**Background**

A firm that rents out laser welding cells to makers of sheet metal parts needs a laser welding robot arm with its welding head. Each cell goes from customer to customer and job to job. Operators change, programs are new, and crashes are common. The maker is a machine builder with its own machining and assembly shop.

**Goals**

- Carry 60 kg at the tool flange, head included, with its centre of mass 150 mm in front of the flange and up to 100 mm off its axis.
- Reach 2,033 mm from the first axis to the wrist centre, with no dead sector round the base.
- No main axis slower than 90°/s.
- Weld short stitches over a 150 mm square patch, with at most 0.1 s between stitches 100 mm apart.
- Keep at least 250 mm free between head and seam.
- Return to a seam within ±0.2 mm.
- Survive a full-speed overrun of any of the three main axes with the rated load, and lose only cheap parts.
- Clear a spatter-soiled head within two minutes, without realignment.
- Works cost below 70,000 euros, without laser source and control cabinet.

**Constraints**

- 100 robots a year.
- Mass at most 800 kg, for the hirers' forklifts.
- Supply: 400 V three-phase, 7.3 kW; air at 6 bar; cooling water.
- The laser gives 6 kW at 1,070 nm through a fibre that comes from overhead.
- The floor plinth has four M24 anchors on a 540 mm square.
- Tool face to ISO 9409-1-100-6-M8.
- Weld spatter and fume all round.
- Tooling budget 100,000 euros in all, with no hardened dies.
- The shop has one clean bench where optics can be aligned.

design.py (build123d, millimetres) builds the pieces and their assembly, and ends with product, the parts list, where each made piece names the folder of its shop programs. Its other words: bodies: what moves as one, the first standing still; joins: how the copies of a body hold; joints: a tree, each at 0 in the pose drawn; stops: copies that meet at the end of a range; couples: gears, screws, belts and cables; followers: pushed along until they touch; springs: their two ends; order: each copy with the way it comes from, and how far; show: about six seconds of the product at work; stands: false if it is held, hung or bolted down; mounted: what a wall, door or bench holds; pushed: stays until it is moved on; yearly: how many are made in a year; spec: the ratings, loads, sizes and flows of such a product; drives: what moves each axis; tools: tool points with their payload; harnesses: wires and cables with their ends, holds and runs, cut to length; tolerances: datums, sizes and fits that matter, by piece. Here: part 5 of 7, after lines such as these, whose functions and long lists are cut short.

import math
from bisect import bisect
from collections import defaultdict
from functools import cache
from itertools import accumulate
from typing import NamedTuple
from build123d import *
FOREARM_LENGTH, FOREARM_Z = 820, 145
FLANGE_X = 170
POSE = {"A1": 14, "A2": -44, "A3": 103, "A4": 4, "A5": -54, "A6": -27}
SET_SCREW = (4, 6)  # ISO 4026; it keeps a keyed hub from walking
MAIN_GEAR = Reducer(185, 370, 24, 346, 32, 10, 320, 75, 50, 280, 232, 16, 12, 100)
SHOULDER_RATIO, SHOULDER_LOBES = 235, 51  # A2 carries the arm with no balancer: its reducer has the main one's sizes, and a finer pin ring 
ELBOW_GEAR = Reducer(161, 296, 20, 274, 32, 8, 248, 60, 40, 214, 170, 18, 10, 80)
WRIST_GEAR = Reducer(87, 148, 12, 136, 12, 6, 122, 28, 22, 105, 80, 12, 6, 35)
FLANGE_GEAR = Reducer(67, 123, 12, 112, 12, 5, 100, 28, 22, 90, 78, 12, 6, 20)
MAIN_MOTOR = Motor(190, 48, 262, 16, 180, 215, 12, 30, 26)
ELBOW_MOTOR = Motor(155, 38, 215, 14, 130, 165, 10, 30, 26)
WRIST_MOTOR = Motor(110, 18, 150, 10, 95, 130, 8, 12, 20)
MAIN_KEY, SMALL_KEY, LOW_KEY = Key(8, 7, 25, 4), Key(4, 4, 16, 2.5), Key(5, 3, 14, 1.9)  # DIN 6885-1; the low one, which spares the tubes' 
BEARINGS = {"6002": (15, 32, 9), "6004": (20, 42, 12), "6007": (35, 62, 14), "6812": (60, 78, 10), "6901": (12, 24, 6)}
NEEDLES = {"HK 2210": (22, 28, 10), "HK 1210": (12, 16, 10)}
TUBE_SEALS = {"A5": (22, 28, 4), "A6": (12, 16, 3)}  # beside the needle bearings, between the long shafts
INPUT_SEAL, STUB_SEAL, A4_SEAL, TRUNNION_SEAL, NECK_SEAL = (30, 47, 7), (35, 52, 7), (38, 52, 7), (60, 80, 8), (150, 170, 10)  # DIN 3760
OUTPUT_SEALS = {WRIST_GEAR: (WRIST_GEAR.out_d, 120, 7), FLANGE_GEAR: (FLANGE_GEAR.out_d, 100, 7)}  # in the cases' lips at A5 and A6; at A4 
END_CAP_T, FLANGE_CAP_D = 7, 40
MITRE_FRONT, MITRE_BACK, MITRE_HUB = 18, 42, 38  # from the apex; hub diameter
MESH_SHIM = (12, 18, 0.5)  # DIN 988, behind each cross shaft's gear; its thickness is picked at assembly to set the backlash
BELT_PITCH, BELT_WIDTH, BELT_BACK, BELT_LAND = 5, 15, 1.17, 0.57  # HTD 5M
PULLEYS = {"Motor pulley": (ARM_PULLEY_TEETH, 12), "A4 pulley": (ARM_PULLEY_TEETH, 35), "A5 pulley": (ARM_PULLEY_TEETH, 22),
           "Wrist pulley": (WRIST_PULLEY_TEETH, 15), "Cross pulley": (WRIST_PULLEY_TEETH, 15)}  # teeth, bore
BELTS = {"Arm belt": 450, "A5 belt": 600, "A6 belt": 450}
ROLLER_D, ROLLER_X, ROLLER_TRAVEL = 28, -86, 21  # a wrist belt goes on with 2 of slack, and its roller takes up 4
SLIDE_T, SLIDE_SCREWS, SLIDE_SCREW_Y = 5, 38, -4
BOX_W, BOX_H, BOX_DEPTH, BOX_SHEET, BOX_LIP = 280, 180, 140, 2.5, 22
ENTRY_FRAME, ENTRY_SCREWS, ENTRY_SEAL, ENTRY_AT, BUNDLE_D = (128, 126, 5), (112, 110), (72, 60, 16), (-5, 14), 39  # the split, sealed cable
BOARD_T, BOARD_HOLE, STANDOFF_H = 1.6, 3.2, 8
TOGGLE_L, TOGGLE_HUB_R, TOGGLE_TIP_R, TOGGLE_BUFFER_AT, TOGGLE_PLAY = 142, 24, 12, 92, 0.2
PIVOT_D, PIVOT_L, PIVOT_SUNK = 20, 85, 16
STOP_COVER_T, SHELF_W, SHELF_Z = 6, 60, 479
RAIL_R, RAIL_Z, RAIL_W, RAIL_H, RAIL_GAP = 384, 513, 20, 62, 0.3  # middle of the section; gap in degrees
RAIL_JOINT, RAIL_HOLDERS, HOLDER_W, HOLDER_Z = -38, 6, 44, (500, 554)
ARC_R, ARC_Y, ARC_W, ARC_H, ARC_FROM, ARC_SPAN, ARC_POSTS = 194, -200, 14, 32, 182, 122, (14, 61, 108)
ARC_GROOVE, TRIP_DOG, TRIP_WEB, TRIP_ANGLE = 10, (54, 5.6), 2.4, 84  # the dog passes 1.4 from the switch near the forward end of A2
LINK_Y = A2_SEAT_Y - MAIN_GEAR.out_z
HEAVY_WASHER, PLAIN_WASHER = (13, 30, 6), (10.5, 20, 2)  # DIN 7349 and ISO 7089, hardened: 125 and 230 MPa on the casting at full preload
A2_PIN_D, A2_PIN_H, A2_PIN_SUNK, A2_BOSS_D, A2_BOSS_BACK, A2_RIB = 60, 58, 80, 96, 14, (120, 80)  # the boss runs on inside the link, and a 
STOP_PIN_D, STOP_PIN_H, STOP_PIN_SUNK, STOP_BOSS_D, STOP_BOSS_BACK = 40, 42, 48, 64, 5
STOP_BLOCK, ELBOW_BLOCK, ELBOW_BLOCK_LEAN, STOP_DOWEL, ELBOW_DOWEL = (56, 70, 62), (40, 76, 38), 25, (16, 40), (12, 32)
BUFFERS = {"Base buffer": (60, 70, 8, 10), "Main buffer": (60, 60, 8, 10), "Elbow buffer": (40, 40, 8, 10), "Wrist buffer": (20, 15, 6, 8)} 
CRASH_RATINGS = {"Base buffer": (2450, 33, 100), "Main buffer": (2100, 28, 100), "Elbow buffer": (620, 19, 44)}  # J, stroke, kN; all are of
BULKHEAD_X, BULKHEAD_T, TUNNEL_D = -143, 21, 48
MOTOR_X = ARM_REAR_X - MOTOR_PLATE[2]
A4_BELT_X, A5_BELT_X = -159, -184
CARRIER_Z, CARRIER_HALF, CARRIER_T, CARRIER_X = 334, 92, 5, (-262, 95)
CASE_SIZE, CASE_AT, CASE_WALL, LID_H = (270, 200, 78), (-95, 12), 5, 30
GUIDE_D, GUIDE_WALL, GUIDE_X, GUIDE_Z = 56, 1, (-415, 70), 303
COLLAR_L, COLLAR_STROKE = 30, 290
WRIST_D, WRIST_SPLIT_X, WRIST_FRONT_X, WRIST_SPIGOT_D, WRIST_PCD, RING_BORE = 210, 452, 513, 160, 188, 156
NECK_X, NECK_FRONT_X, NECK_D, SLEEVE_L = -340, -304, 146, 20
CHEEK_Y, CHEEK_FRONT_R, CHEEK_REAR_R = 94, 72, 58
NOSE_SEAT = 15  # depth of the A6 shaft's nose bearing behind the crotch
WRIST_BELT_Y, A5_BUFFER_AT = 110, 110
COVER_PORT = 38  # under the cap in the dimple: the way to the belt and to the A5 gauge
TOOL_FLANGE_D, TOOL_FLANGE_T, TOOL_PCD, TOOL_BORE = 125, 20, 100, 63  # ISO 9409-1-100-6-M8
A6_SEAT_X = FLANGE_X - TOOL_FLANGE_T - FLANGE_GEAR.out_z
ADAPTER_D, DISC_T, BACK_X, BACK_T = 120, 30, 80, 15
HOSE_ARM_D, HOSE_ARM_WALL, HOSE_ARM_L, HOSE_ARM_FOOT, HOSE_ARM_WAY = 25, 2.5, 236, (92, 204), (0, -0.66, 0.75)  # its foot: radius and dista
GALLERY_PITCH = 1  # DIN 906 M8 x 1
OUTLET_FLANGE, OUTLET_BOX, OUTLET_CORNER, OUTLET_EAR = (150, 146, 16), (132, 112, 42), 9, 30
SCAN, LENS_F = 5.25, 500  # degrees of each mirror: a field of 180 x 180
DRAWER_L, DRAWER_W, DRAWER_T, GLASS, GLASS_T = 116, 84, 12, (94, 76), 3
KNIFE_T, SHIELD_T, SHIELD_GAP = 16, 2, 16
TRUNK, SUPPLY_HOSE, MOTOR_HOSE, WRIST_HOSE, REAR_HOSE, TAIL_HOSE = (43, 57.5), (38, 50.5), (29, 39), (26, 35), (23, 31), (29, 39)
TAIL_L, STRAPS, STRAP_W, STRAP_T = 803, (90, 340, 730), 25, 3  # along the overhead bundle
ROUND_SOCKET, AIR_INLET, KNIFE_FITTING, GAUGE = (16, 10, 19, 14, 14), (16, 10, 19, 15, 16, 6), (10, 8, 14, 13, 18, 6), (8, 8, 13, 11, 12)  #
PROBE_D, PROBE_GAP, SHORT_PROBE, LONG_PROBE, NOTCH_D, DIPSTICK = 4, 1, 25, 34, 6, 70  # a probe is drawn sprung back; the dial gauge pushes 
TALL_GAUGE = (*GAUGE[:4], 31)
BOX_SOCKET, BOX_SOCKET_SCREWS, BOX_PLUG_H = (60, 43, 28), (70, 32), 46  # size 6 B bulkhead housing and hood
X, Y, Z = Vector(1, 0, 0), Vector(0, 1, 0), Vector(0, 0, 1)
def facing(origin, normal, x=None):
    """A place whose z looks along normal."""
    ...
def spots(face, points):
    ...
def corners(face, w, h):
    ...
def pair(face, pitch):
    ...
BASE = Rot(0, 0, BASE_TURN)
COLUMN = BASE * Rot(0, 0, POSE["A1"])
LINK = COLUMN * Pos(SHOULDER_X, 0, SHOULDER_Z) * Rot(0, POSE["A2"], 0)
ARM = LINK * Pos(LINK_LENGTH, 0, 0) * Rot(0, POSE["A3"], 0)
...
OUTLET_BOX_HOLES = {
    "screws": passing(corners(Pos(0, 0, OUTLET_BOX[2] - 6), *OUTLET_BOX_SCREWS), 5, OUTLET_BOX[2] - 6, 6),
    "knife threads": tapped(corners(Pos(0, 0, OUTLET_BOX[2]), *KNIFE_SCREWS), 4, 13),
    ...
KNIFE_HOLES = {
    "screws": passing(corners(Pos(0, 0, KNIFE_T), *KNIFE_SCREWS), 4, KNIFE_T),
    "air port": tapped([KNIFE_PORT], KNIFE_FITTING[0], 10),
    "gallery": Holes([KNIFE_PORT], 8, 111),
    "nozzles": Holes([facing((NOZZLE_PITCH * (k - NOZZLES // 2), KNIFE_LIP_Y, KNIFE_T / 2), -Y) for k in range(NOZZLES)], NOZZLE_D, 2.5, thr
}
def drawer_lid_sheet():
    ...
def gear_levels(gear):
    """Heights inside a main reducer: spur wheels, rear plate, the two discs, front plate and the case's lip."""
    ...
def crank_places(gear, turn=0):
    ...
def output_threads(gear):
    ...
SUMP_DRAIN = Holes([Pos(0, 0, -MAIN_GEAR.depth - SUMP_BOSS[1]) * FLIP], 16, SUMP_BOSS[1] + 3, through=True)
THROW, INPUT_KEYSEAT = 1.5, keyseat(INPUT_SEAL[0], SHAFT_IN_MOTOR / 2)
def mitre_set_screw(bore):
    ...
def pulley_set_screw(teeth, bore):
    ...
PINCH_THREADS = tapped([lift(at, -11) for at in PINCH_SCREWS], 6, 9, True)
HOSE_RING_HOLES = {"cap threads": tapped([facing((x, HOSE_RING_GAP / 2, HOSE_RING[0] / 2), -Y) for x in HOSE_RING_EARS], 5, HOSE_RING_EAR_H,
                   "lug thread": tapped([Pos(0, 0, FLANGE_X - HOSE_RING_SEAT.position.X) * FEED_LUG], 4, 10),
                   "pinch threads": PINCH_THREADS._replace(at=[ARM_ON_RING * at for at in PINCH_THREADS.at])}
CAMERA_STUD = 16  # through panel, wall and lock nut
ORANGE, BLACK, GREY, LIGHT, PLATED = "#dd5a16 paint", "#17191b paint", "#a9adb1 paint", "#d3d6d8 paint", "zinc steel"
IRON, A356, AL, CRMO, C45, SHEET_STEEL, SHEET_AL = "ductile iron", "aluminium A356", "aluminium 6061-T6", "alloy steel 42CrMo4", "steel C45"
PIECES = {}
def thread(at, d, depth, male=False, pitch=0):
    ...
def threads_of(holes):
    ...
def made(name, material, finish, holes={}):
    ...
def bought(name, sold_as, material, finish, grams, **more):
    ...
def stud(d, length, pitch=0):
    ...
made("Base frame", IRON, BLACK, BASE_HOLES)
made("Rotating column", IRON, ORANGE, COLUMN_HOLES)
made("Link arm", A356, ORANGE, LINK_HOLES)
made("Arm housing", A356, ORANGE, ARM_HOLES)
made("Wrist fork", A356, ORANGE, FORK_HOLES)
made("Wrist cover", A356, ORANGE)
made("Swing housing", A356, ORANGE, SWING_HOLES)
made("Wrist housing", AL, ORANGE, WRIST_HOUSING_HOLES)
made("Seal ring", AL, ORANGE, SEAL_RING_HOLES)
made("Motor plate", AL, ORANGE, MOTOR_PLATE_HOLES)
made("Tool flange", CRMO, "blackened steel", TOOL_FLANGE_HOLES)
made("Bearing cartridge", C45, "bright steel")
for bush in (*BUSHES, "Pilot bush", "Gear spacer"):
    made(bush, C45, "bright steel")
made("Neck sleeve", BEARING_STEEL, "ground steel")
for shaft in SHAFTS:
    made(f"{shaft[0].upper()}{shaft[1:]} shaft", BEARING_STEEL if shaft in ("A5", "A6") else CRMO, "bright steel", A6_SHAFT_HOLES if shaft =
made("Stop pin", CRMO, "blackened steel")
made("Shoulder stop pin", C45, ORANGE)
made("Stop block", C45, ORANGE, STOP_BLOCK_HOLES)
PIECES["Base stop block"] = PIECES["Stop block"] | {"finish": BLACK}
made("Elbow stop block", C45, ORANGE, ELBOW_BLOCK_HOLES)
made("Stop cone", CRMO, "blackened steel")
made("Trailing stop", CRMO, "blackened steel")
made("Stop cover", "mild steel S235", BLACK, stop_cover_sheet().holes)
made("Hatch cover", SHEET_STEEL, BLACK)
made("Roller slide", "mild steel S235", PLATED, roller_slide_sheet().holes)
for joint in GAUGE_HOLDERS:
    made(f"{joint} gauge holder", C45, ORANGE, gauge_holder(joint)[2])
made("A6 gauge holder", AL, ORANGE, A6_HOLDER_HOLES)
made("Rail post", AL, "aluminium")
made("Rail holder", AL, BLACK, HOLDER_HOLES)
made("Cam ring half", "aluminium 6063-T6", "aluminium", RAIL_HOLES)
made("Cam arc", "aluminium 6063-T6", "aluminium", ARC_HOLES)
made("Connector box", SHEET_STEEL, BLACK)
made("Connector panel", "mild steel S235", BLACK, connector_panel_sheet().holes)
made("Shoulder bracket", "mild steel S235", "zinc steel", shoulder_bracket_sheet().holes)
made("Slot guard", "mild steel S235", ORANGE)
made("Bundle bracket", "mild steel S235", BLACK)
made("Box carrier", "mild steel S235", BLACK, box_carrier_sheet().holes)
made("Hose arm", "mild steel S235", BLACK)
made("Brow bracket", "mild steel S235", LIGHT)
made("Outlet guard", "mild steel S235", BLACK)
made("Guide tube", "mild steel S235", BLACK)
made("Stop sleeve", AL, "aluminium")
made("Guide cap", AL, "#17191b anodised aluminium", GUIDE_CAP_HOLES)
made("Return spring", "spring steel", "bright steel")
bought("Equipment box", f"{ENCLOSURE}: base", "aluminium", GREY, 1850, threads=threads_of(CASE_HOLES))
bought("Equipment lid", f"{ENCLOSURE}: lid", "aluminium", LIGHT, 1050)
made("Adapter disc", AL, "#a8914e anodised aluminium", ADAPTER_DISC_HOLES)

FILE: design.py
made("Adapter hub", AL, "#a8914e anodised aluminium", ADAPTER_HUB_HOLES)
made("Head back plate", AL, "aluminium", BACK_HOLES)
made("Head hood", A356, GREY, HOOD_HOLES)
for panel in PANELS:
    made(f"{panel.capitalize()} panel", SHEET_AL, LIGHT if panel == "side" else GREY)
made("Optics block", AL, "#222222 anodised aluminium", BLOCK_HOLES)
made("Beam dump", AL, "#222222 anodised aluminium")
made("Outlet flange", AL, "#3a3a3a anodised aluminium", OUTLET_FLANGE_HOLES)
made("Outlet box", AL, "aluminium", OUTLET_BOX_HOLES)
made("Glass drawer", AL, "aluminium")
made("Drawer lid", SHEET_STEEL, PLATED, drawer_lid_sheet().holes)
made("Air knife", "brass C360", "brass", KNIFE_HOLES)
made("Spatter shield", "brass C260", "brass")
made("Lower shield", "brass C260", "brass")
made("Resolver board", "FR4", "green")
made("Scanner board", "FR4", "green")

MAIN_GEAR_GRAMS = (23000, 25000, 4600, 1700, 1600)
for size, joint, gear, rating, grams in (("Main", "A1", MAIN_GEAR, f"450, {MAIN_GEAR.ratio} to 1, 4410 N m", (*MAIN_GEAR_GRAMS, 1100)),
                                         ("Shoulder", "A2", MAIN_GEAR, f"450, {SHOULDER_RATIO} to 1, 4410 N m", (*MAIN_GEAR_GRAMS, 450)),
                                         ("Elbow", "A3", ELBOW_GEAR, f"160, {ELBOW_GEAR.ratio} to 1, 1570 N m", (10500, 10500, 1900, 700, 600, 850))):
    sold_as = f"cycloidal reducer {rating}, with main bearings and output seal"
    if joint == "A1":
        bought("Main reducer closed pin ring", sold_as, "alloy steel", ORANGE, grams[0], threads=[thread(*SUMP_DRAIN.at, 16, SUMP_DRAIN.depth)])
    else:
        bought(f"{size} reducer pin ring", sold_as, "alloy steel", ORANGE, grams[0])
    bought(f"{size} reducer carrier", sold_as, "alloy steel", ORANGE, grams[1], threads=[thread(at, gear.out_screw, output_threads(gear).depth) for at in output_threads(gear).at])
    for part, weight in zip(("disc", "crank", "bearing"), grams[2:]):
        bought(f"{size} reducer {part}", sold_as, "bearing steel", "ground steel", weight)
    bought(f"{joint} input gear", sold_as, "alloy steel", "ground steel", grams[-1])
for size, gear, sold_as, grams in (("Wrist", WRIST_GEAR, "cycloidal reducer 140, hollow, 87 to 1, 268 N m, on crossed rollers for 1160 N m of tilt", (4300, 1000, 350)),
                                   ("Flange", FLANGE_GEAR, "cycloidal reducer 110, 67 to 1, 122 N m, on crossed rollers", (2600, 900, 200))):
    bought(f"{size} reducer case", sold_as, "bearing steel", "blackened steel", grams[0])
    bought(f"{size} reducer output", sold_as, "bearing steel", "ground steel", grams[1], threads=[thread(at, gear.out_screw, output_threads(gear).depth) for at in output_threads(gear).at])
    bought(f"{size} reducer input", sold_as, "bearing steel", "ground steel", grams[2])
for size, rating, grams in (("Main", "4.5 kW, 22 N m, 13 A", (7000, 9000, 2200, 300, 5500)), ("Elbow", "2.5 kW, 12 N m, 7.5 A", (4200, 5200, 1300, 300, 3000)),
                            ("Wrist", "1 kW, 4 N m, 3 A", (1600, 2000, 600, 200, 1000))):
    for part, finish, weight in zip(("housing", "stator", "brake", "resolver", "rotor"), ("#26282c paint", "copper", "grey steel", "grey steel", "bright steel"), grams):
        bought(f"{size} motor {part}", f"AC servo motor 400 V, {rating}, to 4000 rpm, with 24 V brake and resolver for 7 V, 50 mA, ratio 0.5", "aluminium" if part == "housing" else "steel", finish, weight)
SET_SCREW_HOLES = {}
for bore in (12, 20):
    bought(f"Mitre gear bore {bore}", f"ground bevel gear, module 2, 25 teeth, 1 to 1, case-hardened, bore {bore} with keyway", "alloy steel", "ground steel", 190)
    SET_SCREW_HOLES[f"Mitre gear bore {bore}"] = mitre_set_screw(bore)
bought("Pinned mitre gear", "ground bevel gear, module 2, 25 teeth, 1 to 1, case-hardened, bore 12 with cross hole", "alloy steel", "ground steel", 190)
for (name, (teeth, bore)), grams in zip(PULLEYS.items(), (160, 130, 160, 50, 45)):
    bought(name, f"timing pulley HTD 5M, {teeth} teeth, 15 mm belt, bore {bore} with keyway", "aluminium", "aluminium", grams)
    SET_SCREW_HOLES[name] = pulley_set_screw(teeth, bore)
for name, hole in SET_SCREW_HOLES.items():
    PIECES[name]["threads"] = [thread(*hole.at, hole.d, hole.depth)]
PIECES |= {"Set screw": {"bought": "ISO4026 M{}x{}".format(*SET_SCREW)}, "Clinch nut": {"bought": "CLINCH M5"}, "Camera nut": {"bought": "ISO4032 M8"},
           "Nut M4": {"bought": "ISO4032 M4"}, "Washer M4": {"bought": "ISO7089 M4"}}
bought("Tension roller", f"stud roller {ROLLER_D} for a 15 mm belt, sealed, stud M6", "steel", "ground steel", 80, **stud(6, SLIDE_T - 0.5))
for name, length in BELTS.items():  # A5's peak torque pulls 490 N
    bought(name, f"timing belt round-tooth 5 mm, 15 wide, carbon cords for 700 N, endless, {length} long, {length // BELT_PITCH} teeth", "rubber", "black rubber", length // 20, flexible=True)
for name, grams in zip(BEARINGS, (30, 69, 155, 104, 11)):
    sold_as = f"ball bearing {name}, {'open' if name == '6004' else 'sealed'}"  # the open ones pass grease to the reducers; the others keep it from the belts
    bought(f"Bearing {name} outer", sold_as, "bearing steel", "ground steel", round(0.7 * grams))
    bought(f"Bearing {name} inner", sold_as, "bearing steel", "ground steel", round(0.3 * grams))
for name, size in NEEDLES.items():
    bought(f"Needle bearing {name}", "drawn cup needle bearing {}, {} x {} x {}".format(name, *size), "bearing steel", "ground steel", size[0] // 2)

for name, size in TUBE_SEALS.items():
    bought(f"{name} shaft seal", "sealing ring G {} x {} x {}".format(*size), "rubber", "black rubber", 1.5)
for name, size in (("Input seal", INPUT_SEAL), ("Stub seal", STUB_SEAL), ("A4 shaft seal", A4_SEAL), ("Trunnion seal", TRUNNION_SEAL), ("Neck seal", NECK_SEAL),
                   ("A5 output seal", OUTPUT_SEALS[WRIST_GEAR]), ("A6 output seal", OUTPUT_SEALS[FLANGE_GEAR])):
    bought(name, "rotary shaft seal {} x {} x {}, type A, fkm".format(*size), "rubber", "black rubber", size[0] // 2)
bought("Main key", "parallel key DIN 6885 A 8 x 7 x 25", "steel", "bright steel", 10)
bought("Small key", "parallel key DIN 6885 A 4 x 4 x 16", "steel", "bright steel", 2)
bought("Low key", "parallel key DIN 6885-3 A 5 x 3 x 14", "steel", "bright steel", 2)
bought("Oil plug", "screw plug DIN908 M16x1.5 with sealing ring", "steel", ORANGE, 22, **stud(16, 12))
bought("Breather", "breather plug M16x1.5 with dipstick", "steel", PLATED, 50, **stud(16, 10))
bought("Drain valve", "oil drain valve M16x1.5 with cap, for 8 mm hose", "brass", "nickel", 50, **stud(16, 10))
bought("Drain fitting", "oil-tight push-in fitting M16x1.5 for 8 mm hose", "brass", "nickel", 25, **stud(16, 10))
bought("Relief valve", "grease relief valve M8, opens at 0.3 bar", "steel", PLATED, 12, **stud(8, 8))
for name, reach in (("Gauge cartridge", SHORT_PROBE), ("Long gauge cartridge", LONG_PROBE)):
    bought(name, f"zeroing gauge cartridge M8 with cap and sprung probe {reach}, stroke 5", "steel", "zinc steel", 15, **stud(8, 8))
bought("Tall gauge cartridge", f"zeroing gauge cartridge M8 with neck {TALL_GAUGE[4]}, cap and sprung probe {SHORT_PROBE}, stroke 5", "steel", "zinc steel", 28, **stud(8, 8))
for (name, (d, height, m, length)), grams in zip(BUFFERS.items(), (280, 240, 60, 9)):
    kind = "elastomer crash buffer for one hit, {} J in {} mm at {} kN,".format(*CRASH_RATINGS[name]) if name in CRASH_RATINGS else "polyurethane stop buffer"
    bought(name, f"{kind} {d} x {height}, stud M{m} x {length}", "rubber", "black rubber", grams, **stud(m, length))
bought("Heavy washer", "hardened washer DIN 7349, {} x {} x {}".format(*HEAVY_WASHER), "steel", ORANGE, 27)
bought("Plain washer", "hardened washer, 300 HV, {} x {} x {}".format(*PLAIN_WASHER), "steel", ORANGE, 3.6)
bought("End washer", "heavy washer {} x {} x {}".format(*END_WASHER), "steel", PLATED, 2.4)
bought("Mesh shim", "shim ring DIN 988, {} x {} x {}".format(*MESH_SHIM), "spring steel", "bright steel", 0.6)
bought("Belt window plug", "hole plug 40", "rubber", "#4a4d52 plastic", 15)
bought("End cap", "rubber-covered end cap 24 x 7", "rubber", "black rubber", 5)
bought("Flange cap", f"rubber-covered end cap {FLANGE_CAP_D} x {END_CAP_T}", "rubber", "black rubber", 11)
bought("Cover cap", f"flush blind grommet {COVER_PORT}", "rubber", ORANGE, 5)
bought("Standoff", "hexagon standoff M3 x 8, male-female", "brass", "brass", 2, threads=[thread(Location(), 3, 6, True), thread(Pos(0, 0, STANDOFF_H), 3, 6)])
bought("Shield spacer", f"spacer sleeve 4.3 x 12 x {SHIELD_GAP}", "brass", "brass", 13)
bought("Motor socket", "heavy-duty bulkhead connector 24 B, modular, 500 V, 12 poles of 40 A, 24 of 16 A, and a leading earth contact with a rail of ten PE terminals", "aluminium", GREY, 380)
for name, material, finish, grams in (("Entry frame", "PA6", "black plastic", 95), ("Entry grommet", "rubber", "black rubber", 60)):
    bought(name, "split cable entry with gasket and slit grommets for 19 cables and hoses, IP65", material, finish, grams)
bought("Round socket", "circular connector M12 A, 8 pins, panel, front mount M16, 30 V, 2 A", "brass", "nickel", 22, **stud(16, 10))
bought("Power socket", "circular connector M17, 8 pins, panel, front mount M16, 60 V, 9 A", "brass", "nickel", 35, **stud(16, 10))
bought("Air inlet", "push-in bulkhead fitting M16 for 8 mm hose", "brass", "nickel", 25, **stud(16, 10))
bought("Knife fitting", "push-in fitting M10 for 8 mm hose", "brass", "nickel", 12, **stud(*KNIFE_FITTING[:2]))
bought("Water fitting", "push-in fitting M8 for 6 mm hose", "brass", "nickel", 10, **stud(8, 7))
bought("Gallery plug", f"taper plug DIN 906 M8x{GALLERY_PITCH}", "brass", "nickel", 2.5, **stud(8, 8, GALLERY_PITCH))
bought("Earth lock washer", "serrated lock washer DIN 6798 A 5.3", "spring steel", PLATED, 0.3)
bought("Trip dog", "screw-on trip dog for a grooved cam rail", "steel", "ground steel", 18)
bought("Ring dog", "screw-on trip dog for a grooved cam ring", "steel", "ground steel", 30)
bought("Range switch", "inductive proximity switch, two-wire, 24 V, range 4, IP67", "zinc", "zinc steel", 140)
bought("Valve block", "valve terminal, two 2/2 solenoid valves 24 V 2 W with check valves to one outlet, 8 bar", "aluminium", GREY, 420)
for name, colour, grams in (("Box socket", LIGHT, 150), ("Box plug", "#85898f paint", 170)):
    bought(name, "heavy-duty connector set 6 B, 8 poles of 16 A: bulkhead housing with locking lever, and hood with gland M20", "aluminium", colour, grams)
bought("Scanner supply", "DC-DC converter 24 V to 15 V, 120 W, limited to 8 A, two terminals an output pole", "aluminium", "aluminium", 560)
bought("Monitor plug", "D-sub 9 bulkhead connector with sealed hood", "zinc", LIGHT, 90)
bought("Head monitor", "stray-light and temperature monitor 24 V, with interlock contact and leads", "aluminium", "aluminium", 70)
bought("Bundle plug", "heavy-duty connector with conduit gland 36", "aluminium", "black plastic", 450)
POST_CLAMPS = {"Floor clamp": (TRUNK[1], 60), "Loop clamp": (TRUNK[1], 150), "Slot clamp": (BUNDLE_D, 101, True), "Supply clamp": (SUPPLY_HOSE[1], 50), "Nose clamp": (SUPPLY_HOSE[1], 62),
               "Motor hose clamp": (MOTOR_HOSE[1], 46), "Pocket clamp": (MOTOR_HOSE[1], 120), "Arm clamp": (REAR_HOSE[1], 110), "Bracket clamp": (MOTOR_HOSE[1], 100, True),
               "Guide clamp": (GUIDE_D, 38, True), "Box clamp": (WRIST_HOSE[1], 38, True), "Bundle clamp": (TAIL_HOSE[1], BUNDLE_STEM, True)}  # conduit, height of its middle, nut
for name, (d, height, *nut) in POST_CLAMPS.items():
    bought(name, f"hinged conduit clamp {d}, stem {height}", "PA6", "black plastic", 40 + height // 2, threads=[thread(FLIP, 8, min(height - d / 2 - 0.4, 16))] if nut else [])
SADDLE_H = 46
bought("Link saddle", f"hinged conduit saddle {SUPPLY_HOSE[1]}", "PA6", "black plastic", 160)
bought("Guide trumpet", f"conduit trumpet for tube {GUIDE_D}", "aluminium", BLACK, 220, threads=threads_of(GUIDE_CAP_HOLES))
bought("Diamond pin", "diamond locating pin, 6 across, 20 long", "bearing steel", "ground steel", 4)
bought("Wrist saddle", f"hinged conduit end clamp {WRIST_HOSE[1]} on a cross clamp for tube {HOSE_ARM_D}", "aluminium", BLACK, 480, threads=threads_of({"pinch": PINCH_THREADS}))
bought("Hose ring", f"dress-pack clamp ring {FLANGE_GEAR.flange_d}, half with socket for tube {HOSE_ARM_D}", "aluminium", BLACK, 290, threads=threads_of(HOSE_RING_HOLES))
bought("Hose ring cap", f"dress-pack clamp ring {FLANGE_GEAR.flange_d}, plain half", "aluminium", BLACK, 75)
for name, grams in (("Feed-through rotor", 1150), ("Feed-through stator", 550)):
    bought(name, "rotary feed-through for ISO 9409-1-100: slip ring, two ways of 10 A and two for data, 60 V, and rotary union, one air way of 6 mm, 10 bar", "aluminium", "#a8914e anodised aluminium", grams)
bought("Hose clip", "screw-on clip for 8 mm hose", "PA6", "black plastic", 2)
bought("Water clip", "screw-on clip for 6 mm hose", "PA6", "black plastic", 2)
bought("Conduit collar", f"conduit stop collar {WRIST_HOSE[1]}, two half shells", "PA6", "black plastic", 22)
bought("Wear ball", f"elastomer protector ball for conduit {WRIST_HOSE[1]}, two half shells", "rubber", "black rubber", 90)
bought("Bundle strap", f"hook-and-loop cable strap {STRAP_W} wide", "nylon webbing", "#e3b324 plastic", 6)
bought("Fibre strap", f"hook-and-loop cable strap {STRAP_W} wide, with a second loop", "nylon webbing", "#e3b324 plastic", 9)
for name, finish, grams in (("Galvanometer", "blackened steel", 650), ("Scan mirror", "chrome", 40)):
    bought(name, "galvanometer scanner motor with 30 mm mirror and position detector, 15 V 2 A", "steel", finish, grams)
for name, finish, grams in (("Focus drive", "blackened steel", 600), ("Focus lens", "clear", 40)):
    bought(name, "voice-coil focus actuator with fused silica lens, 15 V, stroke 12", "steel" if grams > 40 else "glass", finish, grams)
bought("Folding mirror", "mounted 45 degree laser mirror 30, 1070 nm", "aluminium", "chrome", 190)
bought("Collimator", "water-cooled fibre collimator f 100 with fibre socket, 6 kW", "stainless steel", "stainless steel", 1700)
bought("Bellows", "rubber bellows 70 to 37, 80 long", "rubber", "black rubber", 70)
bought("Fibre plug", "high-power fibre plug, 6 kW", "stainless steel", "grey steel", 300)
bought("Flat field lens", f"F-theta lens f {LENS_F}, fused silica, 1070 nm", "aluminium", "#222222 paint", 1400)
bought("Glass ring", "flat gasket for a window {} x {}".format(*GLASS), "silicone", "black rubber", 2)
bought("Protective glass", "fused silica window {} x {} x {}".format(*GLASS, GLASS_T), "glass", "clear", 41)
for name, finish, grams, more in (("Camera post", "#30343c plastic", 50, stud(8, CAMERA_STUD)), ("Camera arm", "aluminium", 190, {}), ("Camera", LIGHT, 220, {}), ("Camera knob", "#30343c plastic", 40, {})):
    bought(name, "jointed arm with central clamp and process camera, lead through its stud M8", "aluminium", finish, grams, **more)


# ================================================================ copies, in the order in which they go together
# Screws are of class 12.9 with thread locker, which also seals the through threads; neither is drawn
# Flange sealant lies under reducers, motors, tool flange, pilot bush, covers, lids, hood and panel, and in the connector box's corners; it is not drawn
PLACES, BODIES, JOINS, STEPS = defaultdict(list), defaultdict(list), [], [[]]


def axis(place):
    return [round(v, 6) for v in lift(place, 1).position - place.position]


def put(piece, body, *places):
    """Places copies of a piece on a body, and gives their names."""
    names = [f"{piece}-{len(PLACES[piece]) + k + 1}" for k in range(len(places))]
    PLACES[piece] += places
    BODIES[body] += names
    return names


def step(names, place=None, travel=0):
    """These copies come down the z of a place."""
    STEPS[-1].append({"put": names, "from": axis(place), "travel": travel} if place else {"put": names})
    return names


def detour(*moves):
    """The last step takes several straight moves: (place, distance along its z), from its seat outward."""
    last = STEPS[-1].pop()
    STEPS[-1].append({"put": last["put"], "path": [[far * v for v in axis(place)] for place, far in moves]})


def fit(piece, body, place, travel=0, way=Location(), pressed_in=None):
    name, = step(put(piece, body, place), place * way if travel else None, travel)
    if pressed_in:
        JOINS.append([name, pressed_in, "press"])
    return name


def begin():
    STEPS.append([])


def finish(group, place, travel):
    steps = STEPS.pop()
    STEPS[-1].append({"group": group, "steps": steps})
    step(["@" + group], place, travel)


def several(piece, body, places, travel):
    """Copies that don't touch each other: one step for each way that they come from."""
    ways = defaultdict(list)
    for at in places:
        ways[tuple(round(v, 3) for v in axis(at))].append(at)
    return [name for same in ways.values() for name in step(put(piece, body, *same), same[0], travel)]


def screws(m, length, body, frame, places, look="blackened steel", travel=0):
    name = {ORANGE: "Painted screw", PLATED: "Plated screw"}.get(look, "Screw") + f" M{m}x{length}"
    PIECES[name] = {"bought": f"ISO4762 M{m}x{length}", "finish": look}
    return several(name, body, [frame * at for at in places], travel or length + 2)


def dowels(d, length, body, places, pressed_in, join="press"):
    PIECES[f"Dowel {d}x{length}"] = {"bought": f"ISO2338 {d}x{length}"}
    if d >= ELBOW_DOWEL[0]:
        bought(f"Dowel {d}x{length}", f"hardened dowel pin ISO 8734, {d} m6 x {length}", "bearing steel", "ground steel", round(0.00617 * d * d * length))
    JOINS.extend([name, pressed_in, join] for name in several(f"Dowel {d}x{length}", body, places, length))


def diamond_pin(body, place, centre, pressed_in):
    """Its lands stand across the line to the dowel or spigot at centre."""
    fit("Diamond pin", body, facing(place.position, axis(place), centre.position - place.position), 20, pressed_in=pressed_in)


def locating_pins(body, places, pressed_in):
    first, second = (lift(at, -10) for at in places)
    dowels(6, 20, body, [first], pressed_in)
    diamond_pin(body, second, first, pressed_in)


def bearing(name, place, housing_body, shaft_body, housing, travel, way=Location()):
    outer, inner = step(put(f"Bearing {name} outer", housing_body, place) + put(f"Bearing {name} inner", shaft_body, place), place * way, travel)
    JOINS.append([outer, housing, "press"])  # the standing ring is a line fit in H7, against a shoulder and wetted with retaining compound
    return inner


def key(shaft, k, body, frame):
    at, size = SHAFTS[shaft][1][k]
    return fit("Small key" if size is SMALL_KEY else "Low key", body, frame * at, 4)


def wheel(piece, body, place, travel, way, shaft, join="press"):
    """A keyed gear or pulley, and its set screw."""
    JOINS.append([fit(piece, body, place, travel, way), shaft, join])  # pressed means H7 on m5 here, which only centres it: key and set screw hold it
    hole = SET_SCREW_HOLES[piece]
    fit("Set screw", body, place * lift(*hole.at, SET_SCREW[1] - hole.depth), math.ceil(hole.depth) + 2)


def main_reducer(size, gear, joint, case, output, motor_at, travel):
    """case, output: body and place."""
    _, rear, first, second, front, _ = gear_levels(gear)
    body, at = output
    names = put(f"{size} reducer {'closed ' * (joint == 'A1')}pin ring", *case) + put(f"{size} reducer carrier", body, at) + put(f"{joint} input gear", f"{joint} rotor", motor_at)
    names += put(f"{size} reducer disc", body, at * Pos(THROW, 0, first[0]), at * Pos(-THROW, 0, second[0]))
    names += put(f"{size} reducer crank", body, *(at * p for p in crank_places(gear)))
    names += put(f"{size} reducer bearing", case[0], lift(case[1], rear[0] + 2), lift(case[1], front[0]))
    seats = case_ring(gear, Pos(0, 0, gear.flange_t))
    if joint == "A1":
        begin()
        step(names)
        fit("Drain fitting", case[0], case[1] * SUMP_DRAIN.at[0], 15)
        finish("A1 reducer", case[1], travel)
    else:
        step(names, case[1], travel)
        place, holes = GAUGE_HOLDERS[joint][1], gauge_holder(joint)[2]
        holder = lift(case[1], gear.flange_t) * Rot(0, 0, gauge_angle(joint))
        begin()
        fit(f"{joint} gauge holder", case[0], holder)
        fit("Long gauge cartridge", case[0], holder * holes["gauge thread"].at[0], 40)
        finish(f"{joint} gauge", holder, 30)
        screws(gear.screw, 90 if gear is MAIN_GEAR else 80, case[0], holder, holes["screws"].at, ORANGE)
        del seats[place - 1:place + 1]
    screws(gear.screw, 45 if gear is MAIN_GEAR else 40, *case, seats, ORANGE)


def wrist_reducer(size, case, output, input_, travel):
    gear = WRIST_GEAR if size == "Wrist" else FLANGE_GEAR
    step(put(f"{size} reducer case", *case) + put(f"{size} reducer output", *output) + put(f"{size} reducer input", *input_), case[1], travel)
    screws(gear.screw, 25, *case, case_ring(gear, Pos(0, 0, gear.flange_t)))


def output_seal(joint, gear, place, case):
    fit(f"{joint} output seal", "swing", SWING * lift(place, gear.flange_t + OUTPUT_SEALS[gear][2]) * FLIP, 15, FLIP, case)


def motor_parts(size, body, place, rotor_body, rotor_place=None):
    return [name for part in ("housing", "stator", "brake", "resolver") for name in put(f"{size} motor {part}", body, place)] + put(f"{size} motor rotor", rotor_body, rotor_place or place)


def motor_screws(motor, body, place):
    screws(motor.screw, {12: 35, 10: 30, 8: 25}[motor.screw], body, place, motor_ring(motor, Pos(0, 0, motor.flange_t)))


def main_motor(size, motor, joint, body, place):
    fit("Main key", f"{joint} rotor", place * INPUT_KEYSEAT.at, 10)
    rotor = step(motor_parts(size, body, place, f"{joint} rotor"), place, 480 if joint == "A1" else 160)[-1]
    JOINS.append([f"{joint} input gear-1", rotor, "glue"])  # the gear comes out with its motor, through the seal
    motor_screws(motor, body, place)


def stop_block(piece, buffer, body, place, casting):
    elbow = piece == "Elbow stop block"
    (d, length), pattern = (ELBOW_DOWEL, elbow_block_dowels) if elbow else (STOP_DOWEL, block_dowels)
    dowels(d, length, body, pattern(lift(place, -length / 2)), casting)
    begin()
    name = fit(piece, body, place)
    several(buffer, body, [place * at for at in (ELBOW_BUFFER_SEATS if elbow else [BUFFER_SEAT])], 12)
    finish(name.lower(), place, 60)


def washered(m, length, washer, size, places):
    """Screws through the link arm's hubs."""
    several(washer, "link", [LINK * at for at in places], 230)
    screws(m, length, "link", LINK, [lift(at, size[2]) for at in places], ORANGE, 230)


def guide_end(piece, place):
    fit(piece, "arm", place, 25)
    several("Set screw", "arm", [place * at for at in GUIDE_CAP_HOLES["set screws"].at], 8)


def post_clamp(piece, body, place, travel=80):
    name = fit(piece, body, place, travel)
    screws(8, 16, body, place, [Pos(0, 0, 5)], travel=travel)
    return name


def earth_point(body, place):
    """A lock washer that bites into the bare casting, and the screw; gives the harness end of the ring lug under its head."""
    fit("Earth lock washer", body, place, 10)
    lug = lift(place, EARTH_WASHER[2])
    screw, = screws(5, 10, body, lug, [Pos(0, 0, LUG_T)], PLATED)
    return {"on": screw, "by": "ring M5", "at": list(lug.position), "out": axis(lug * AHEAD), "row": axis(lug)}


def board(piece, body, place, holes):
    several("Standoff", body, corners(place, *holes), 12)
    fit(piece, body, lift(place, STANDOFF_H), 150)
    screws(3, 6, body, place, corners(Pos(0, 0, STANDOFF_H + BOARD_T), *holes))


def belt(piece, body, place):
    STEPS[-1].append({"put": put(piece, body, place), "in_place": "wound"})  # an endless belt, slipped slack over its unflanged pulley and then tensioned


def cartridge(body, place):
    begin()
    sleeve = fit("Bearing cartridge", "fork", place)
    rings = [bearing("6002", lift(place, MITRE_BACK), "fork", body, sleeve, 15, FLIP), bearing("6002", lift(place, CHEEK_Y - BEARINGS["6002"][2]), "fork", body, sleeve, 15)]
    shaft = fit("Cross shaft", body, place, 90)
    JOINS.extend([inner, shaft, "press"] for inner in rings)
    fit("Mesh shim", body, lift(place, MITRE_BACK) * FLIP, 30)
    key("cross", 0, body, place)
    key("cross", 1, body, place)
    wheel("Mitre gear bore 12", body, place, 30, FLIP, shaft)
    finish(f"{body} cartridge", place, 90)
    screws(5, 16, "fork", place, CARTRIDGE_HOLES["screws"].at)
    wheel("Cross pulley" if "cross" in body else "Wrist pulley", body, lift(place, WRIST_BELT_Y), 30, Location(), shaft)


def pinion(body, housing_body, shaft, apex, keyed):
    """On a shaft that lies ready: bush and bearing, key and mitre gear."""
    begin()
    bush = fit("Bearing bush" if housing_body == "fork" else "Pinion bush", housing_body, apex)
    JOINS.append([bearing("6004", lift(apex, MITRE_BACK), housing_body, body, bush, 15, FLIP), shaft, "press"])
    finish(f"{body} bush", apex * FLIP, 90)
    key(*keyed)
    wheel("Mitre gear bore 20", body, apex, 40, FLIP, shaft)
    return bush


# ---------------------------------------------------------------- base and A1
BOX = BASE * BOX_SEAT
BOX_PANEL = lift(BOX, BOX_DEPTH + PANEL_SHEET)
fit("Base frame", "base", BASE)
fit("Floor clamp", "base", BASE * FLOOR_CLAMP)
detour((BASE, 330), (BASE * FLOOR_CLAMP * AHEAD, 11), (BASE, 210))
screws(8, 16, "base", BASE * FLOOR_CLAMP, [Pos(0, 0, 5)], travel=540)
fit("Drain valve", "base", BASE * DRAIN_SEAT, 15)
for at in A1_BLOCKS:
    stop_block("Base stop block", "Base buffer", "base", BASE * at, "Base frame-1")
dowels(PIVOT_D, PIVOT_L, "base", [BASE * lift(TOGGLE_SEAT, -PIVOT_SUNK)], "Base frame-1", "glue")  # its seat is open at both ends, so it is set in retaining compound like the stop pins
fit("Trailing stop", "trailing stop", BASE * lift(TOGGLE_SEAT, TOGGLE_PLAY) * Rot(0, 0, -TOGGLE_SWING), 70)
begin()
fit("Connector box", "base", BOX)
JOINS.extend([name, "Connector box-1", "press"] for name in several("Clinch nut", "base", [at * FLIP for at in spots(lift(BOX, BOX_DEPTH - BOX_SHEET), LID_SCREWS)], 5))
finish("connector box", BOX, 100)
screws(6, 12, "base", BOX, corners(Pos(0, 0, BOX_SHEET), *BOX_SCREWS))
fit("Earth lock washer", "base", BOX * EARTH_SEAT, 10)
EARTH_SCREW, = screws(5, 12, "base", BOX, [lift(EARTH_SEAT, EARTH_WASHER[2] + LUG_T)], PLATED)
board("Resolver board", "base", BOX * RDC_SEAT, RDC_SCREWS)
main_reducer("Main", MAIN_GEAR, "A1", ("base", BASE * A1_SEAT), ("column", COLUMN * A1_SEAT), COLUMN * A1_MOTOR, 160)
begin()
fit("Rotating column", "column", COLUMN)
fit("Input seal", "column", COLUMN * lift(COLUMN_FOOT, -6 - INPUT_SEAL[2]), 20, pressed_in="Rotating column-1")
fit("Input seal", "column", COLUMN * lift(A2_SEAT, -MAIN_GEAR.depth - 2 - INPUT_SEAL[2]), 100, pressed_in="Rotating column-1")
post_clamp("Loop clamp", "column", COLUMN * LOOP_CLAMP)
fit("Stop cone", "column", COLUMN * STOP_CONE_SEAT, 50, pressed_in="Rotating column-1")
finish("column", COLUMN, 260)
screws(12, 50, "column", COLUMN, COLUMN_HOLES["A1 screws"].at)
main_motor("Main", MAIN_MOTOR, "A1", "column", COLUMN * A1_MOTOR)
fit("Breather", "column", COLUMN * A1_FILLER, 300)
fit("Gauge cartridge", "column", COLUMN * COLUMN_GAUGE, 35)
for at in HOLDER_PLACES:
    fit("Rail holder", "column", COLUMN * lift(at, HOLDER_Z[0]), 40, Rot(0, 90, 0))
    screws(6, 25, "column", COLUMN * lift(at, HOLDER_Z[0]), HOLDER_HOLES["screw"].at)
for at in HOLDER_PLACES[::RAIL_HOLDERS // 2]:
    fit("Cam ring half", "column", COLUMN * lift(at, RAIL_Z), RAIL_R + RAIL_W, SIDEWAYS)
    screws(6, 20, "column", COLUMN * lift(at, RAIL_Z), RAIL_SCREWS)
for at in MOTOR_HOSE_CLAMPS:
    post_clamp("Motor hose clamp", "column", COLUMN * at)
for at in SUPPLY_CLAMPS:
    post_clamp("Supply clamp", "column", COLUMN * at)
post_clamp("Nose clamp", "column", COLUMN * SUPPLY_NOSE_CLAMP)

for angle in RING_DOG_ANGLES:
    at = COLUMN * Pos(0, 0, RAIL_Z) * Rot(0, 0, angle) * FLIP
    fit("Ring dog", "column", at, 15, AHEAD)
    screws(3, 8, "column", at, [RING_DOG_SCREW], PLATED)
fit("Stop cover", "base", BASE * STOP_COVER)
detour((BASE * STOP_COVER, 12), (BASE * STOP_COVER * AHEAD, 460))
screws(12, 90, "base", BASE, [lift(at, STOP_BLOCK[2] + STOP_COVER_T) for at in block_screws(*A1_BLOCKS)])
A1_SWITCH = fit("Range switch", "base", BASE * A1_SWITCH_SEAT, 70)
screws(4, 40, "base", BASE * A1_SWITCH_SEAT, pair(Pos(0, 0, 26), 20))
for piece, under in (("Washer M4", STOP_COVER_T), ("Nut M4", STOP_COVER_T + SWITCH_WASHER[2])):
    several(piece, "base", pair(BASE * lift(A1_SWITCH_SEAT * FLIP, under), 20), 12)

# ---------------------------------------------------------------- A2 and the link arm
main_reducer("Shoulder", MAIN_GEAR, "A2", ("column", COLUMN * A2_SEAT), ("link", LINK * lift(LOW_HUB, -MAIN_GEAR.out_z)), COLUMN * A2_MOTOR, 170)
main_motor("Main", MAIN_MOTOR, "A2", "column", COLUMN * A2_MOTOR)
several("Oil plug", "column", [COLUMN * at for at in COLUMN_PLUGS], 20)
for at in A2_BLOCKS:
    stop_block("Stop block", "Main buffer", "column", COLUMN * at, "Rotating column-1")
    screws(12, 70, "column", COLUMN * at, STOP_BLOCK_HOLES["screws"].at, ORANGE)
BRACKET_CLAMP_SEAT = BRACKET_SEAT * facing((BRACKET_CLAMP[0], -BRACKET_FOOT / 2, BRACKET_CLAMP[1]), -Y) * Rot(0, 0, -32)
begin()
fit("Shoulder bracket", "column", COLUMN * BRACKET_SEAT)
fit("Bracket clamp", "column", COLUMN * BRACKET_CLAMP_SEAT, 20)
screws(8, 16, "column", COLUMN, [lift(BRACKET_CLAMP_SEAT * FLIP, BRACKET_T)])
A2_SWITCH = fit("Range switch", "column", COLUMN * BRACKET_SEAT * SWITCH_SEAT, 70)
screws(4, 30, "column", COLUMN * BRACKET_SEAT * SWITCH_SEAT, pair(Pos(0, 0, 26), 20))
finish("shoulder bracket", COLUMN, 100)
screws(8, 16, "column", COLUMN * BRACKET_SEAT, BRACKET_FEET)
ARC = LINK * lift(LOW_HUB, LINK_Y - ARC_Y) * Rot(0, 0, ARC_FROM)
begin()
fit("Link arm", "link", LINK)
JOINS.extend([name, "Link arm-1", "glue"] for name in several("Stop pin", "link", [LINK * at for at in STOP_PINS], STOP_PIN_SUNK + 5))
JOINS.append([fit("Shoulder stop pin", "link", LINK * A2_BOSS, A2_PIN_SUNK + 5), "Link arm-1", "glue"])
several("Rail post", "link", [LINK * at for at in ARC_SEATS], 10)
fit("Cam arc", "link", ARC, 160)
screws(6, 45, "link", ARC, ARC_HOLES["screws"].at)
fit("Trip dog", "link", ARC * Rot(0, 0, TRIP_ANGLE), 15, AHEAD)
screws(3, 8, "link", ARC * Rot(0, 0, TRIP_ANGLE), [TRIP_SCREW], PLATED)
for at in SADDLE_SEATS:
    fit("Link saddle", "link", LINK * at, 20)
    screws(6, 16, "link", LINK * at, pair(Pos(0, 0, 6), SADDLE_SCREWS))
finish("link arm", LINK * LOW_HUB, 7)
detour((LINK * LOW_HUB, 7), (LINK * AHEAD, 60), (LINK * LOW_HUB, 1), (BASE, 420))
washered(12, 50, "Heavy washer", HEAVY_WASHER, LINK_HOLES["A2 screws"].at)
post_clamp("Pocket clamp", "link", LINK * POCKET_CLAMP, 240)

# ---------------------------------------------------------------- arm and A3
begin()
fit("Arm housing", "arm", ARM)
fit("Input seal", "arm", ARM * lift(A3_SEAT, -ELBOW_GEAR.depth - 2 - INPUT_SEAL[2]), 80, pressed_in="Arm housing-1")
stop_block("Elbow stop block", "Elbow buffer", "arm", ARM * A3_BLOCK, "Arm housing-1")
screws(12, 50, "arm", ARM * A3_BLOCK, ELBOW_BLOCK_HOLES["screws"].at, ORANGE)
main_reducer("Elbow", ELBOW_GEAR, "A3", ("arm", ARM * A3_SEAT), ("link", LINK * lift(TOP_HUB, -ELBOW_GEAR.out_z)), ARM * A3_MOTOR, 230)
several("Oil plug", "arm", [ARM * at for at in ARM_PLUGS], 20)
for piece, at in zip(("Motor hose clamp", "Supply clamp"), ELBOW_CLAMPS):
    post_clamp(piece, "arm", ARM * at)
post_clamp("Arm clamp", "arm", ARM * ARM_CLAMP)
finish("arm", ARM * A3_MOTOR, 200)
washered(10, 110, "Plain washer", PLAIN_WASHER, LINK_HOLES["A3 screws"].at)
main_motor("Elbow", ELBOW_MOTOR, "A3", "arm", ARM * A3_MOTOR)
BONDS = {f"{body} earth": earth_point(body, at) for body, at in (("column", COLUMN * COLUMN_EARTH), ("link", LINK * LINK_EARTH), ("arm", ARM * ARM_EARTH))}

# ---------------------------------------------------------------- wrist, built on the bench with its three long shafts
BARREL = ARM * FOREARM
A5_SHAFT, A6_SHAFT = (FORK * facing((-FOREARM_LENGTH, 0, 0), X, way) for way in (Y, -Y))
A5_APEX, A6_APEX = lift(A5_SHAFT, A5_GEAR_X) * FLIP, lift(A6_SHAFT, A6_GEAR_X) * FLIP
A5_INPUT, PINION = FORK * facing((0, 0, 0), Y), SWING * AHEAD * Rot(0, 0, -POSE["A5"])
FLANGE = TOOL * AHEAD
begin()
fit("Wrist fork", "fork", FORK)
bearing("6901", FORK * lift(CROTCH, -NOSE_SEAT), "fork", "A6 shaft", "Wrist fork-1", 220)
JOINS.append([fit("Neck sleeve", "fork", FORK * lift(AHEAD, NECK_FRONT_X), 40, FLIP), "Wrist fork-1", "glue"])
several("Wrist buffer", "fork", [FORK * at for at in A5_BUFFERS], 25)
begin()
fit("A6 shaft", "A6 shaft", A6_SHAFT)
fit("Pinned mitre gear", "A6 shaft", A6_APEX, 90, FLIP)
dowels(*GEAR_PIN, "A6 shaft", [A6_APEX * facing((-GEAR_PIN[1] / 2, 0, GEAR_PIN_Z), X)], "Pinned mitre gear-1")
fit("Gear spacer", "A6 shaft", A6_SHAFT, 70)
finish("inner shaft", A6_APEX, 230)
fit("End washer", "A6 shaft", lift(A6_SHAFT, A6_NOSE_X + 1), 20)
screws(5, 12, "A6 shaft", A6_SHAFT, [Pos(0, 0, A6_NOSE_X + 1 + END_WASHER[2])])  # it draws gear and spacer against the nose bearing, which takes the thrust
fit("End cap", "fork", FORK * CROTCH, 200, pressed_in="Wrist fork-1")
begin()
fit("A5 shaft", "A5 shaft", A5_SHAFT)
fit("A6 shaft seal", "A5 shaft", lift(A5_SHAFT, A6_STEADY_X - TUBE_SEALS["A6"][2]), 20, pressed_in="A5 shaft-1")
fit("Needle bearing HK 1210", "A5 shaft", lift(A5_SHAFT, A6_STEADY_X), 15, pressed_in="A5 shaft-1")
fit("A6 shaft seal", "A5 shaft", lift(A5_SHAFT, MID_SEAT_X + MID_SEAT_L) * FLIP, 190, pressed_in="A5 shaft-1")
fit("Needle bearing HK 1210", "A5 shaft", lift(A5_SHAFT, MID_SEAT_X + TUBE_SEALS["A6"][2]), 190, FLIP, "A5 shaft-1")
fit("A6 shaft seal", "A5 shaft", lift(A5_SHAFT, MID_SEAT_X), 190, FLIP, "A5 shaft-1")
JOINS.append([pinion("A5 shaft", "fork", "A5 shaft-1", A5_APEX, ("A5", 1, "A5 shaft", A5_SHAFT)), "Wrist fork-1", "press"])
finish("middle shaft", A5_APEX, 840)
begin()
fit("Seal ring", "arm", BARREL)
fit("Neck seal", "arm", lift(BARREL, WRIST_FRONT_X - 1) * FLIP, 15, FLIP, "Seal ring-1")
finish("seal ring", BARREL * FLIP, 780)
wrist_reducer("Wrist", ("fork", FORK * A4_SEAT), ("arm", lift(BARREL, FOREARM_LENGTH + NECK_X) * FLIP), ("A4 shaft", lift(BARREL, FOREARM_LENGTH + NECK_X) * FLIP), 780)
begin()
fit("Wrist housing", "arm", BARREL)
fit("A4 shaft seal", "arm", lift(BARREL, WRIST_WEB_X), 60, FLIP, "Wrist housing-1")
finish("wrist housing", BARREL * FLIP, 730)
screws(6, 30, "arm", BARREL, WRIST_HOUSING_HOLES["output screws"].at)
fit("Relief valve", "arm", BARREL * WRIST_VENT, 15)
fit("Gauge cartridge", "arm", BARREL * A4_GAUGE, 35)
begin()
fit("A4 shaft", "A4 shaft", BARREL)
fit("Needle bearing HK 2210", "A4 shaft", lift(BARREL, A4_TAIL_X + TUBE_SEALS["A5"][2]), 20, FLIP, "A4 shaft-1")
fit("A5 shaft seal", "A4 shaft", lift(BARREL, A4_TAIL_X), 10, FLIP, "A4 shaft-1")
key("A4", 1, "A4 shaft", BARREL)
finish("outer shaft", BARREL * FLIP, 770)
JOINS.append(["A4 shaft-1", "Wrist reducer input-1", "press"])  # a keyed transition fit; the rear bearing locates the shaft
begin()
fit("Swing housing", "swing", SWING)
begin()
fit("Pinion shaft", "A6 pinion", PINION)
JOINS.append([pinion("A6 pinion", "swing", "Pinion shaft-1", PINION, ("pinion", 0, "A6 pinion", PINION)), "Swing housing-1", "press"])
key("pinion", 1, "A6 pinion", PINION)
finish("A6 pinion", PINION, 120)
wrist_reducer("Flange", ("swing", SWING * A6_SEAT), ("flange", lift(FLANGE, A6_SEAT_X - FLANGE_X)), ("A6 pinion", lift(PINION, A6_SEAT_X)), 50)
JOINS.append(["Pinion shaft-1", "Flange reducer input-1", "press"])  # a keyed transition fit, between two shoulders
output_seal("A6", FLANGE_GEAR, A6_SEAT, "Flange reducer case-1")
begin()
fit("Tool flange", "flange", FLANGE)
fit("Flange cap", "flange", lift(FLANGE, END_CAP_T - TOOL_FLANGE_T), 15, FLIP, "Tool flange-1")
finish("tool flange", FLANGE, 20)
screws(6, 20, "flange", FLANGE, TOOL_FLANGE_HOLES["output screws"].at)
TRUNNION_RING = bearing("6812", SWING * lift(SWING_SIDE, -TRUNNION_SEAL[2] - BEARINGS["6812"][2]), "swing", "fork", "Swing housing-1", 25)
fit("Trunnion seal", "swing", SWING * SWING_SIDE * FLIP, 15, FLIP, "Swing housing-1")
wrist_reducer("Wrist", ("swing", SWING * A5_SEAT), ("fork", FORK * A5_SEAT), ("A5 input", FORK * A5_SEAT), 40)
output_seal("A5", WRIST_GEAR, A5_SEAT, "Wrist reducer case-2")
several("Oil plug", "swing", [SWING * at for at in SWING_PLUGS], 20)
fit("Relief valve", "swing", SWING * SWING_VENT, 15)
fit("A6 gauge holder", "swing", SWING, 20, SWING_FLAT)
screws(5, 20, "swing", SWING, A6_HOLDER_HOLES["screws"].at)
fit("Gauge cartridge", "swing", SWING * A6_GAUGE, 30)
finish("swing", FORK * AHEAD, 160)
begin()
fit("A5 input shaft", "A5 input", A5_INPUT)
key("A5 input", 0, "A5 input", A5_INPUT)
key("A5 input", 1, "A5 input", A5_INPUT)
finish("A5 input", A5_INPUT, 70)
JOINS.append(["A5 input shaft-1", "Wrist reducer input-2", "glue"])
begin()
fit("Pilot bush", "fork", A5_INPUT, pressed_in="Wrist fork-1")
fit("Stub seal", "fork", FORK * lift(CHEEKS[0], -2) * FLIP, 15, FLIP, "Pilot bush-1")
finish("pilot bush", A5_INPUT, 50)
wheel("Wrist pulley", "A5 input", lift(A5_INPUT, WRIST_BELT_Y), 30, Location(), "A5 input shaft-1")
for body, at in zip(("A5 cross", "A6 cross", "A6 centre"), CARTRIDGES):
    cartridge(body, FORK * at)
screws(6, 25, "fork", A5_INPUT, PILOT_BUSH_HOLES["screws"].at)
fit("Tall gauge cartridge", "fork", FORK * A5_GAUGE, 30)
JOINS.append([TRUNNION_RING, "Bearing cartridge-3", "glue"])  # a medium-strength compound, so that the cartridge can be drawn
for at in SLIDE_SEATS:
    begin()
    slide = fit("Roller slide", "fork", FORK * at)
    fit("Tension roller", "fork", FORK * lift(at, SLIDE_T), 10)
    finish(slide.lower(), FORK * at, 30)
screws(5, 14, "fork", FORK, [lift(at, SLIDE_T) for at in FORK_HOLES["slide threads"].at])
belt("A5 belt", "fork", FORK * lift(A5_CROSS, WRIST_BELT_Y))
belt("A6 belt", "fork", FORK * lift(A6_CROSS, WRIST_BELT_Y))
for at in CHEEKS:
    cover = fit("Wrist cover", "fork", FORK * at, 40)
    screws(5, 30, "fork", FORK * at, COVER_HOLES["screws"].at)
    JOINS.append([fit("Cover cap", "fork", FORK * at * COVER_CAP, 10), cover, "snap"])
several("Oil plug", "fork", [FORK * at for at in FORK_PLUGS], 20)
fit("Relief valve", "fork", FORK * FORK_VENT, 15)
finish("wrist", BARREL, 670)
for at in SEAL_RING_HOLES["long screws"].at:
    screws(8, 120, "arm", BARREL, [at])
    detour((BARREL, 130), (BARREL * facing((0, 0, 0), (at.position.X, at.position.Y, 0), Z), 80))

# ---------------------------------------------------------------- belts and motors behind the elbow
JOINS.append([bearing("6007", lift(BARREL, BULKHEAD_X), "arm", "A4 shaft", "Arm housing-1", 130, FLIP), "A4 shaft-1", "press"])
key("A4", 0, "A4 shaft", BARREL)
wheel("A4 pulley", "A4 shaft", lift(BARREL, A4_BELT_X), 120, FLIP, "A4 shaft-1")
key("A5", 0, "A5 shaft", A5_SHAFT)
wheel("A5 pulley", "A5 shaft", lift(A5_SHAFT, A5_BELT_X), 90, FLIP, "A5 shaft-1")
key("A6", 0, "A6 shaft", A6_SHAFT)
belt("Arm belt", "arm", ARM * facing((A4_BELT_X, 0, FOREARM_Z), X, -Z))
belt("Arm belt", "arm", ARM * facing((A5_BELT_X, 0, FOREARM_Z), X, Z))
locating_pins("arm", [ARM * at for at in ARM_HOLES["plate dowels"].at], "Arm housing-1")
fit("Motor plate", "arm", ARM * ARM_REAR, 70)
screws(6, 25, "arm", ARM * ARM_REAR, MOTOR_PLATE_HOLES["screws"].at)
WRIST_MOTORS = [ARM * ARM_REAR * at for at in MOTOR_SEATS]
for joint, at in zip(("A4", "A5"), WRIST_MOTORS):
    begin()
    stub = fit(f"{joint} motor shaft", f"{joint} rotor", at * FLIP)
    key(f"{joint} motor", 0, f"{joint} rotor", at * FLIP)
    key(f"{joint} motor", 1, f"{joint} rotor", at * FLIP)
    wheel("Motor pulley", f"{joint} rotor", lift(at * FLIP, SHAFTS[f"{joint} motor"][1][1].at.position.Z), 25, Location(), stub)
    JOINS.append([stub, step(motor_parts("Wrist", "arm", at, f"{joint} rotor"), at, 50)[-1], "glue"])
    finish(f"{joint} motor", at, 80)
    motor_screws(WRIST_MOTOR, "arm", at)
step(motor_parts("Wrist", "arm", WRIST_MOTORS[2], "A6 shaft", lift(A6_SHAFT, MOTOR_X) * FLIP), WRIST_MOTORS[2], 170)  # it slides on over the greased key, so that the warm arm can grow past the shaft
motor_screws(WRIST_MOTOR, "arm", WRIST_MOTORS[2])
for at in BELT_PLUG_SEATS:  # through these a hook leads each belt onto its motor's pulley, and its tension is measured
    fit("Belt window plug", "arm", ARM * at, 20, pressed_in="Arm housing-1")

# ---------------------------------------------------------------- carrier, guide tube and equipment box
CARRIER = ARM * Pos(0, 0, CARRIER_Z)
CASE = CARRIER * Pos(*CASE_AT, CARRIER_T + CASE_FOOT_H)
GUIDE = ARM * facing((GUIDE_X[0], -CARRIER_HALF - POST_CLAMPS["Guide clamp"][1], GUIDE_Z), X)
begin()
fit("Box carrier", "arm", CARRIER)
JOINS.extend([name, "Guide tube-1", "clamp"] for name in several("Guide clamp", "arm", [ARM * at for at in GUIDE_CLAMPS], 20))
screws(8, 14, "arm", ARM, [lift(at * FLIP, CARRIER_T) for at in GUIDE_CLAMPS])
fit("Box clamp", "arm", ARM * RESERVE_CLAMP, 20)
screws(8, 16, "arm", ARM, [lift(RESERVE_CLAMP * FLIP, CARRIER_T)])
fit("Guide tube", "arm", GUIDE, 480)
JOINS.append([fit("Stop sleeve", "arm", lift(GUIDE, COLLAR_L), 180), "Guide tube-1", "glue"])
guide_end("Guide trumpet", lift(GUIDE, GUIDE_X[1] - GUIDE_X[0]))
fit("Return spring", "arm", lift(GUIDE, COLLAR_L), 400, FLIP)
fit("Conduit collar", "conduit collar", GUIDE, 40, FLIP)
guide_end("Guide cap", GUIDE * FLIP)
finish("carrier", CARRIER, 160)
screws(8, 20, "arm", CARRIER, spots(Pos(0, 0, CARRIER_T), CARRIER_SCREWS))
fit("Equipment box", "arm", CASE, 30)
screws(5, 20, "arm", CASE, CASE_HOLES["foot screws"].at)

fit("Scanner supply", "arm", lift(CASE, CASE_WALL), 90)
screws(4, 10, "arm", CASE, pair(Pos(0, 0, CASE_WALL + 4), CONVERTER_SCREWS))
fit("Valve block", "arm", CASE * VALVE_SEAT, 30)
screws(5, 10, "arm", CASE, [lift(at, 4) for at in CASE_HOLES["valve threads"].at], travel=90)
CASE_SOCKET = fit("Power socket", "arm", CASE * CASE_OUTLET, 15)
fit("Box socket", "arm", CASE * CASE_INLET, 15)
screws(4, 10, "arm", CASE, [lift(at, 4) for at in CASE_HOLES["inlet threads"].at])
BOX_PLUG = CASE * lift(CASE_INLET, BOX_SOCKET[2])
fit("Box plug", "arm", BOX_PLUG, 30)

# ---------------------------------------------------------------- adapter and scanner head
BACK = HEAD * lift(AHEAD, BACK_X)
STATOR = SWING * lift(AHEAD, FLANGE_X)
OUTLET = HEAD * HOOD_SOLE
DRAWER, KNIFE = lift(OUTLET, OUTLET_FLANGE[2]), lift(OUTLET, OUTLET_FLANGE[2] + OUTLET_BOX[2])
dowels(8, 16, "flange", [FLANGE * lift(TOOL_PIN, -10)], "Tool flange-1")
fit("Adapter disc", "flange", FLANGE, 20)
screws(8, 30, "flange", FLANGE, ADAPTER_DISC_HOLES["flange screws"].at)
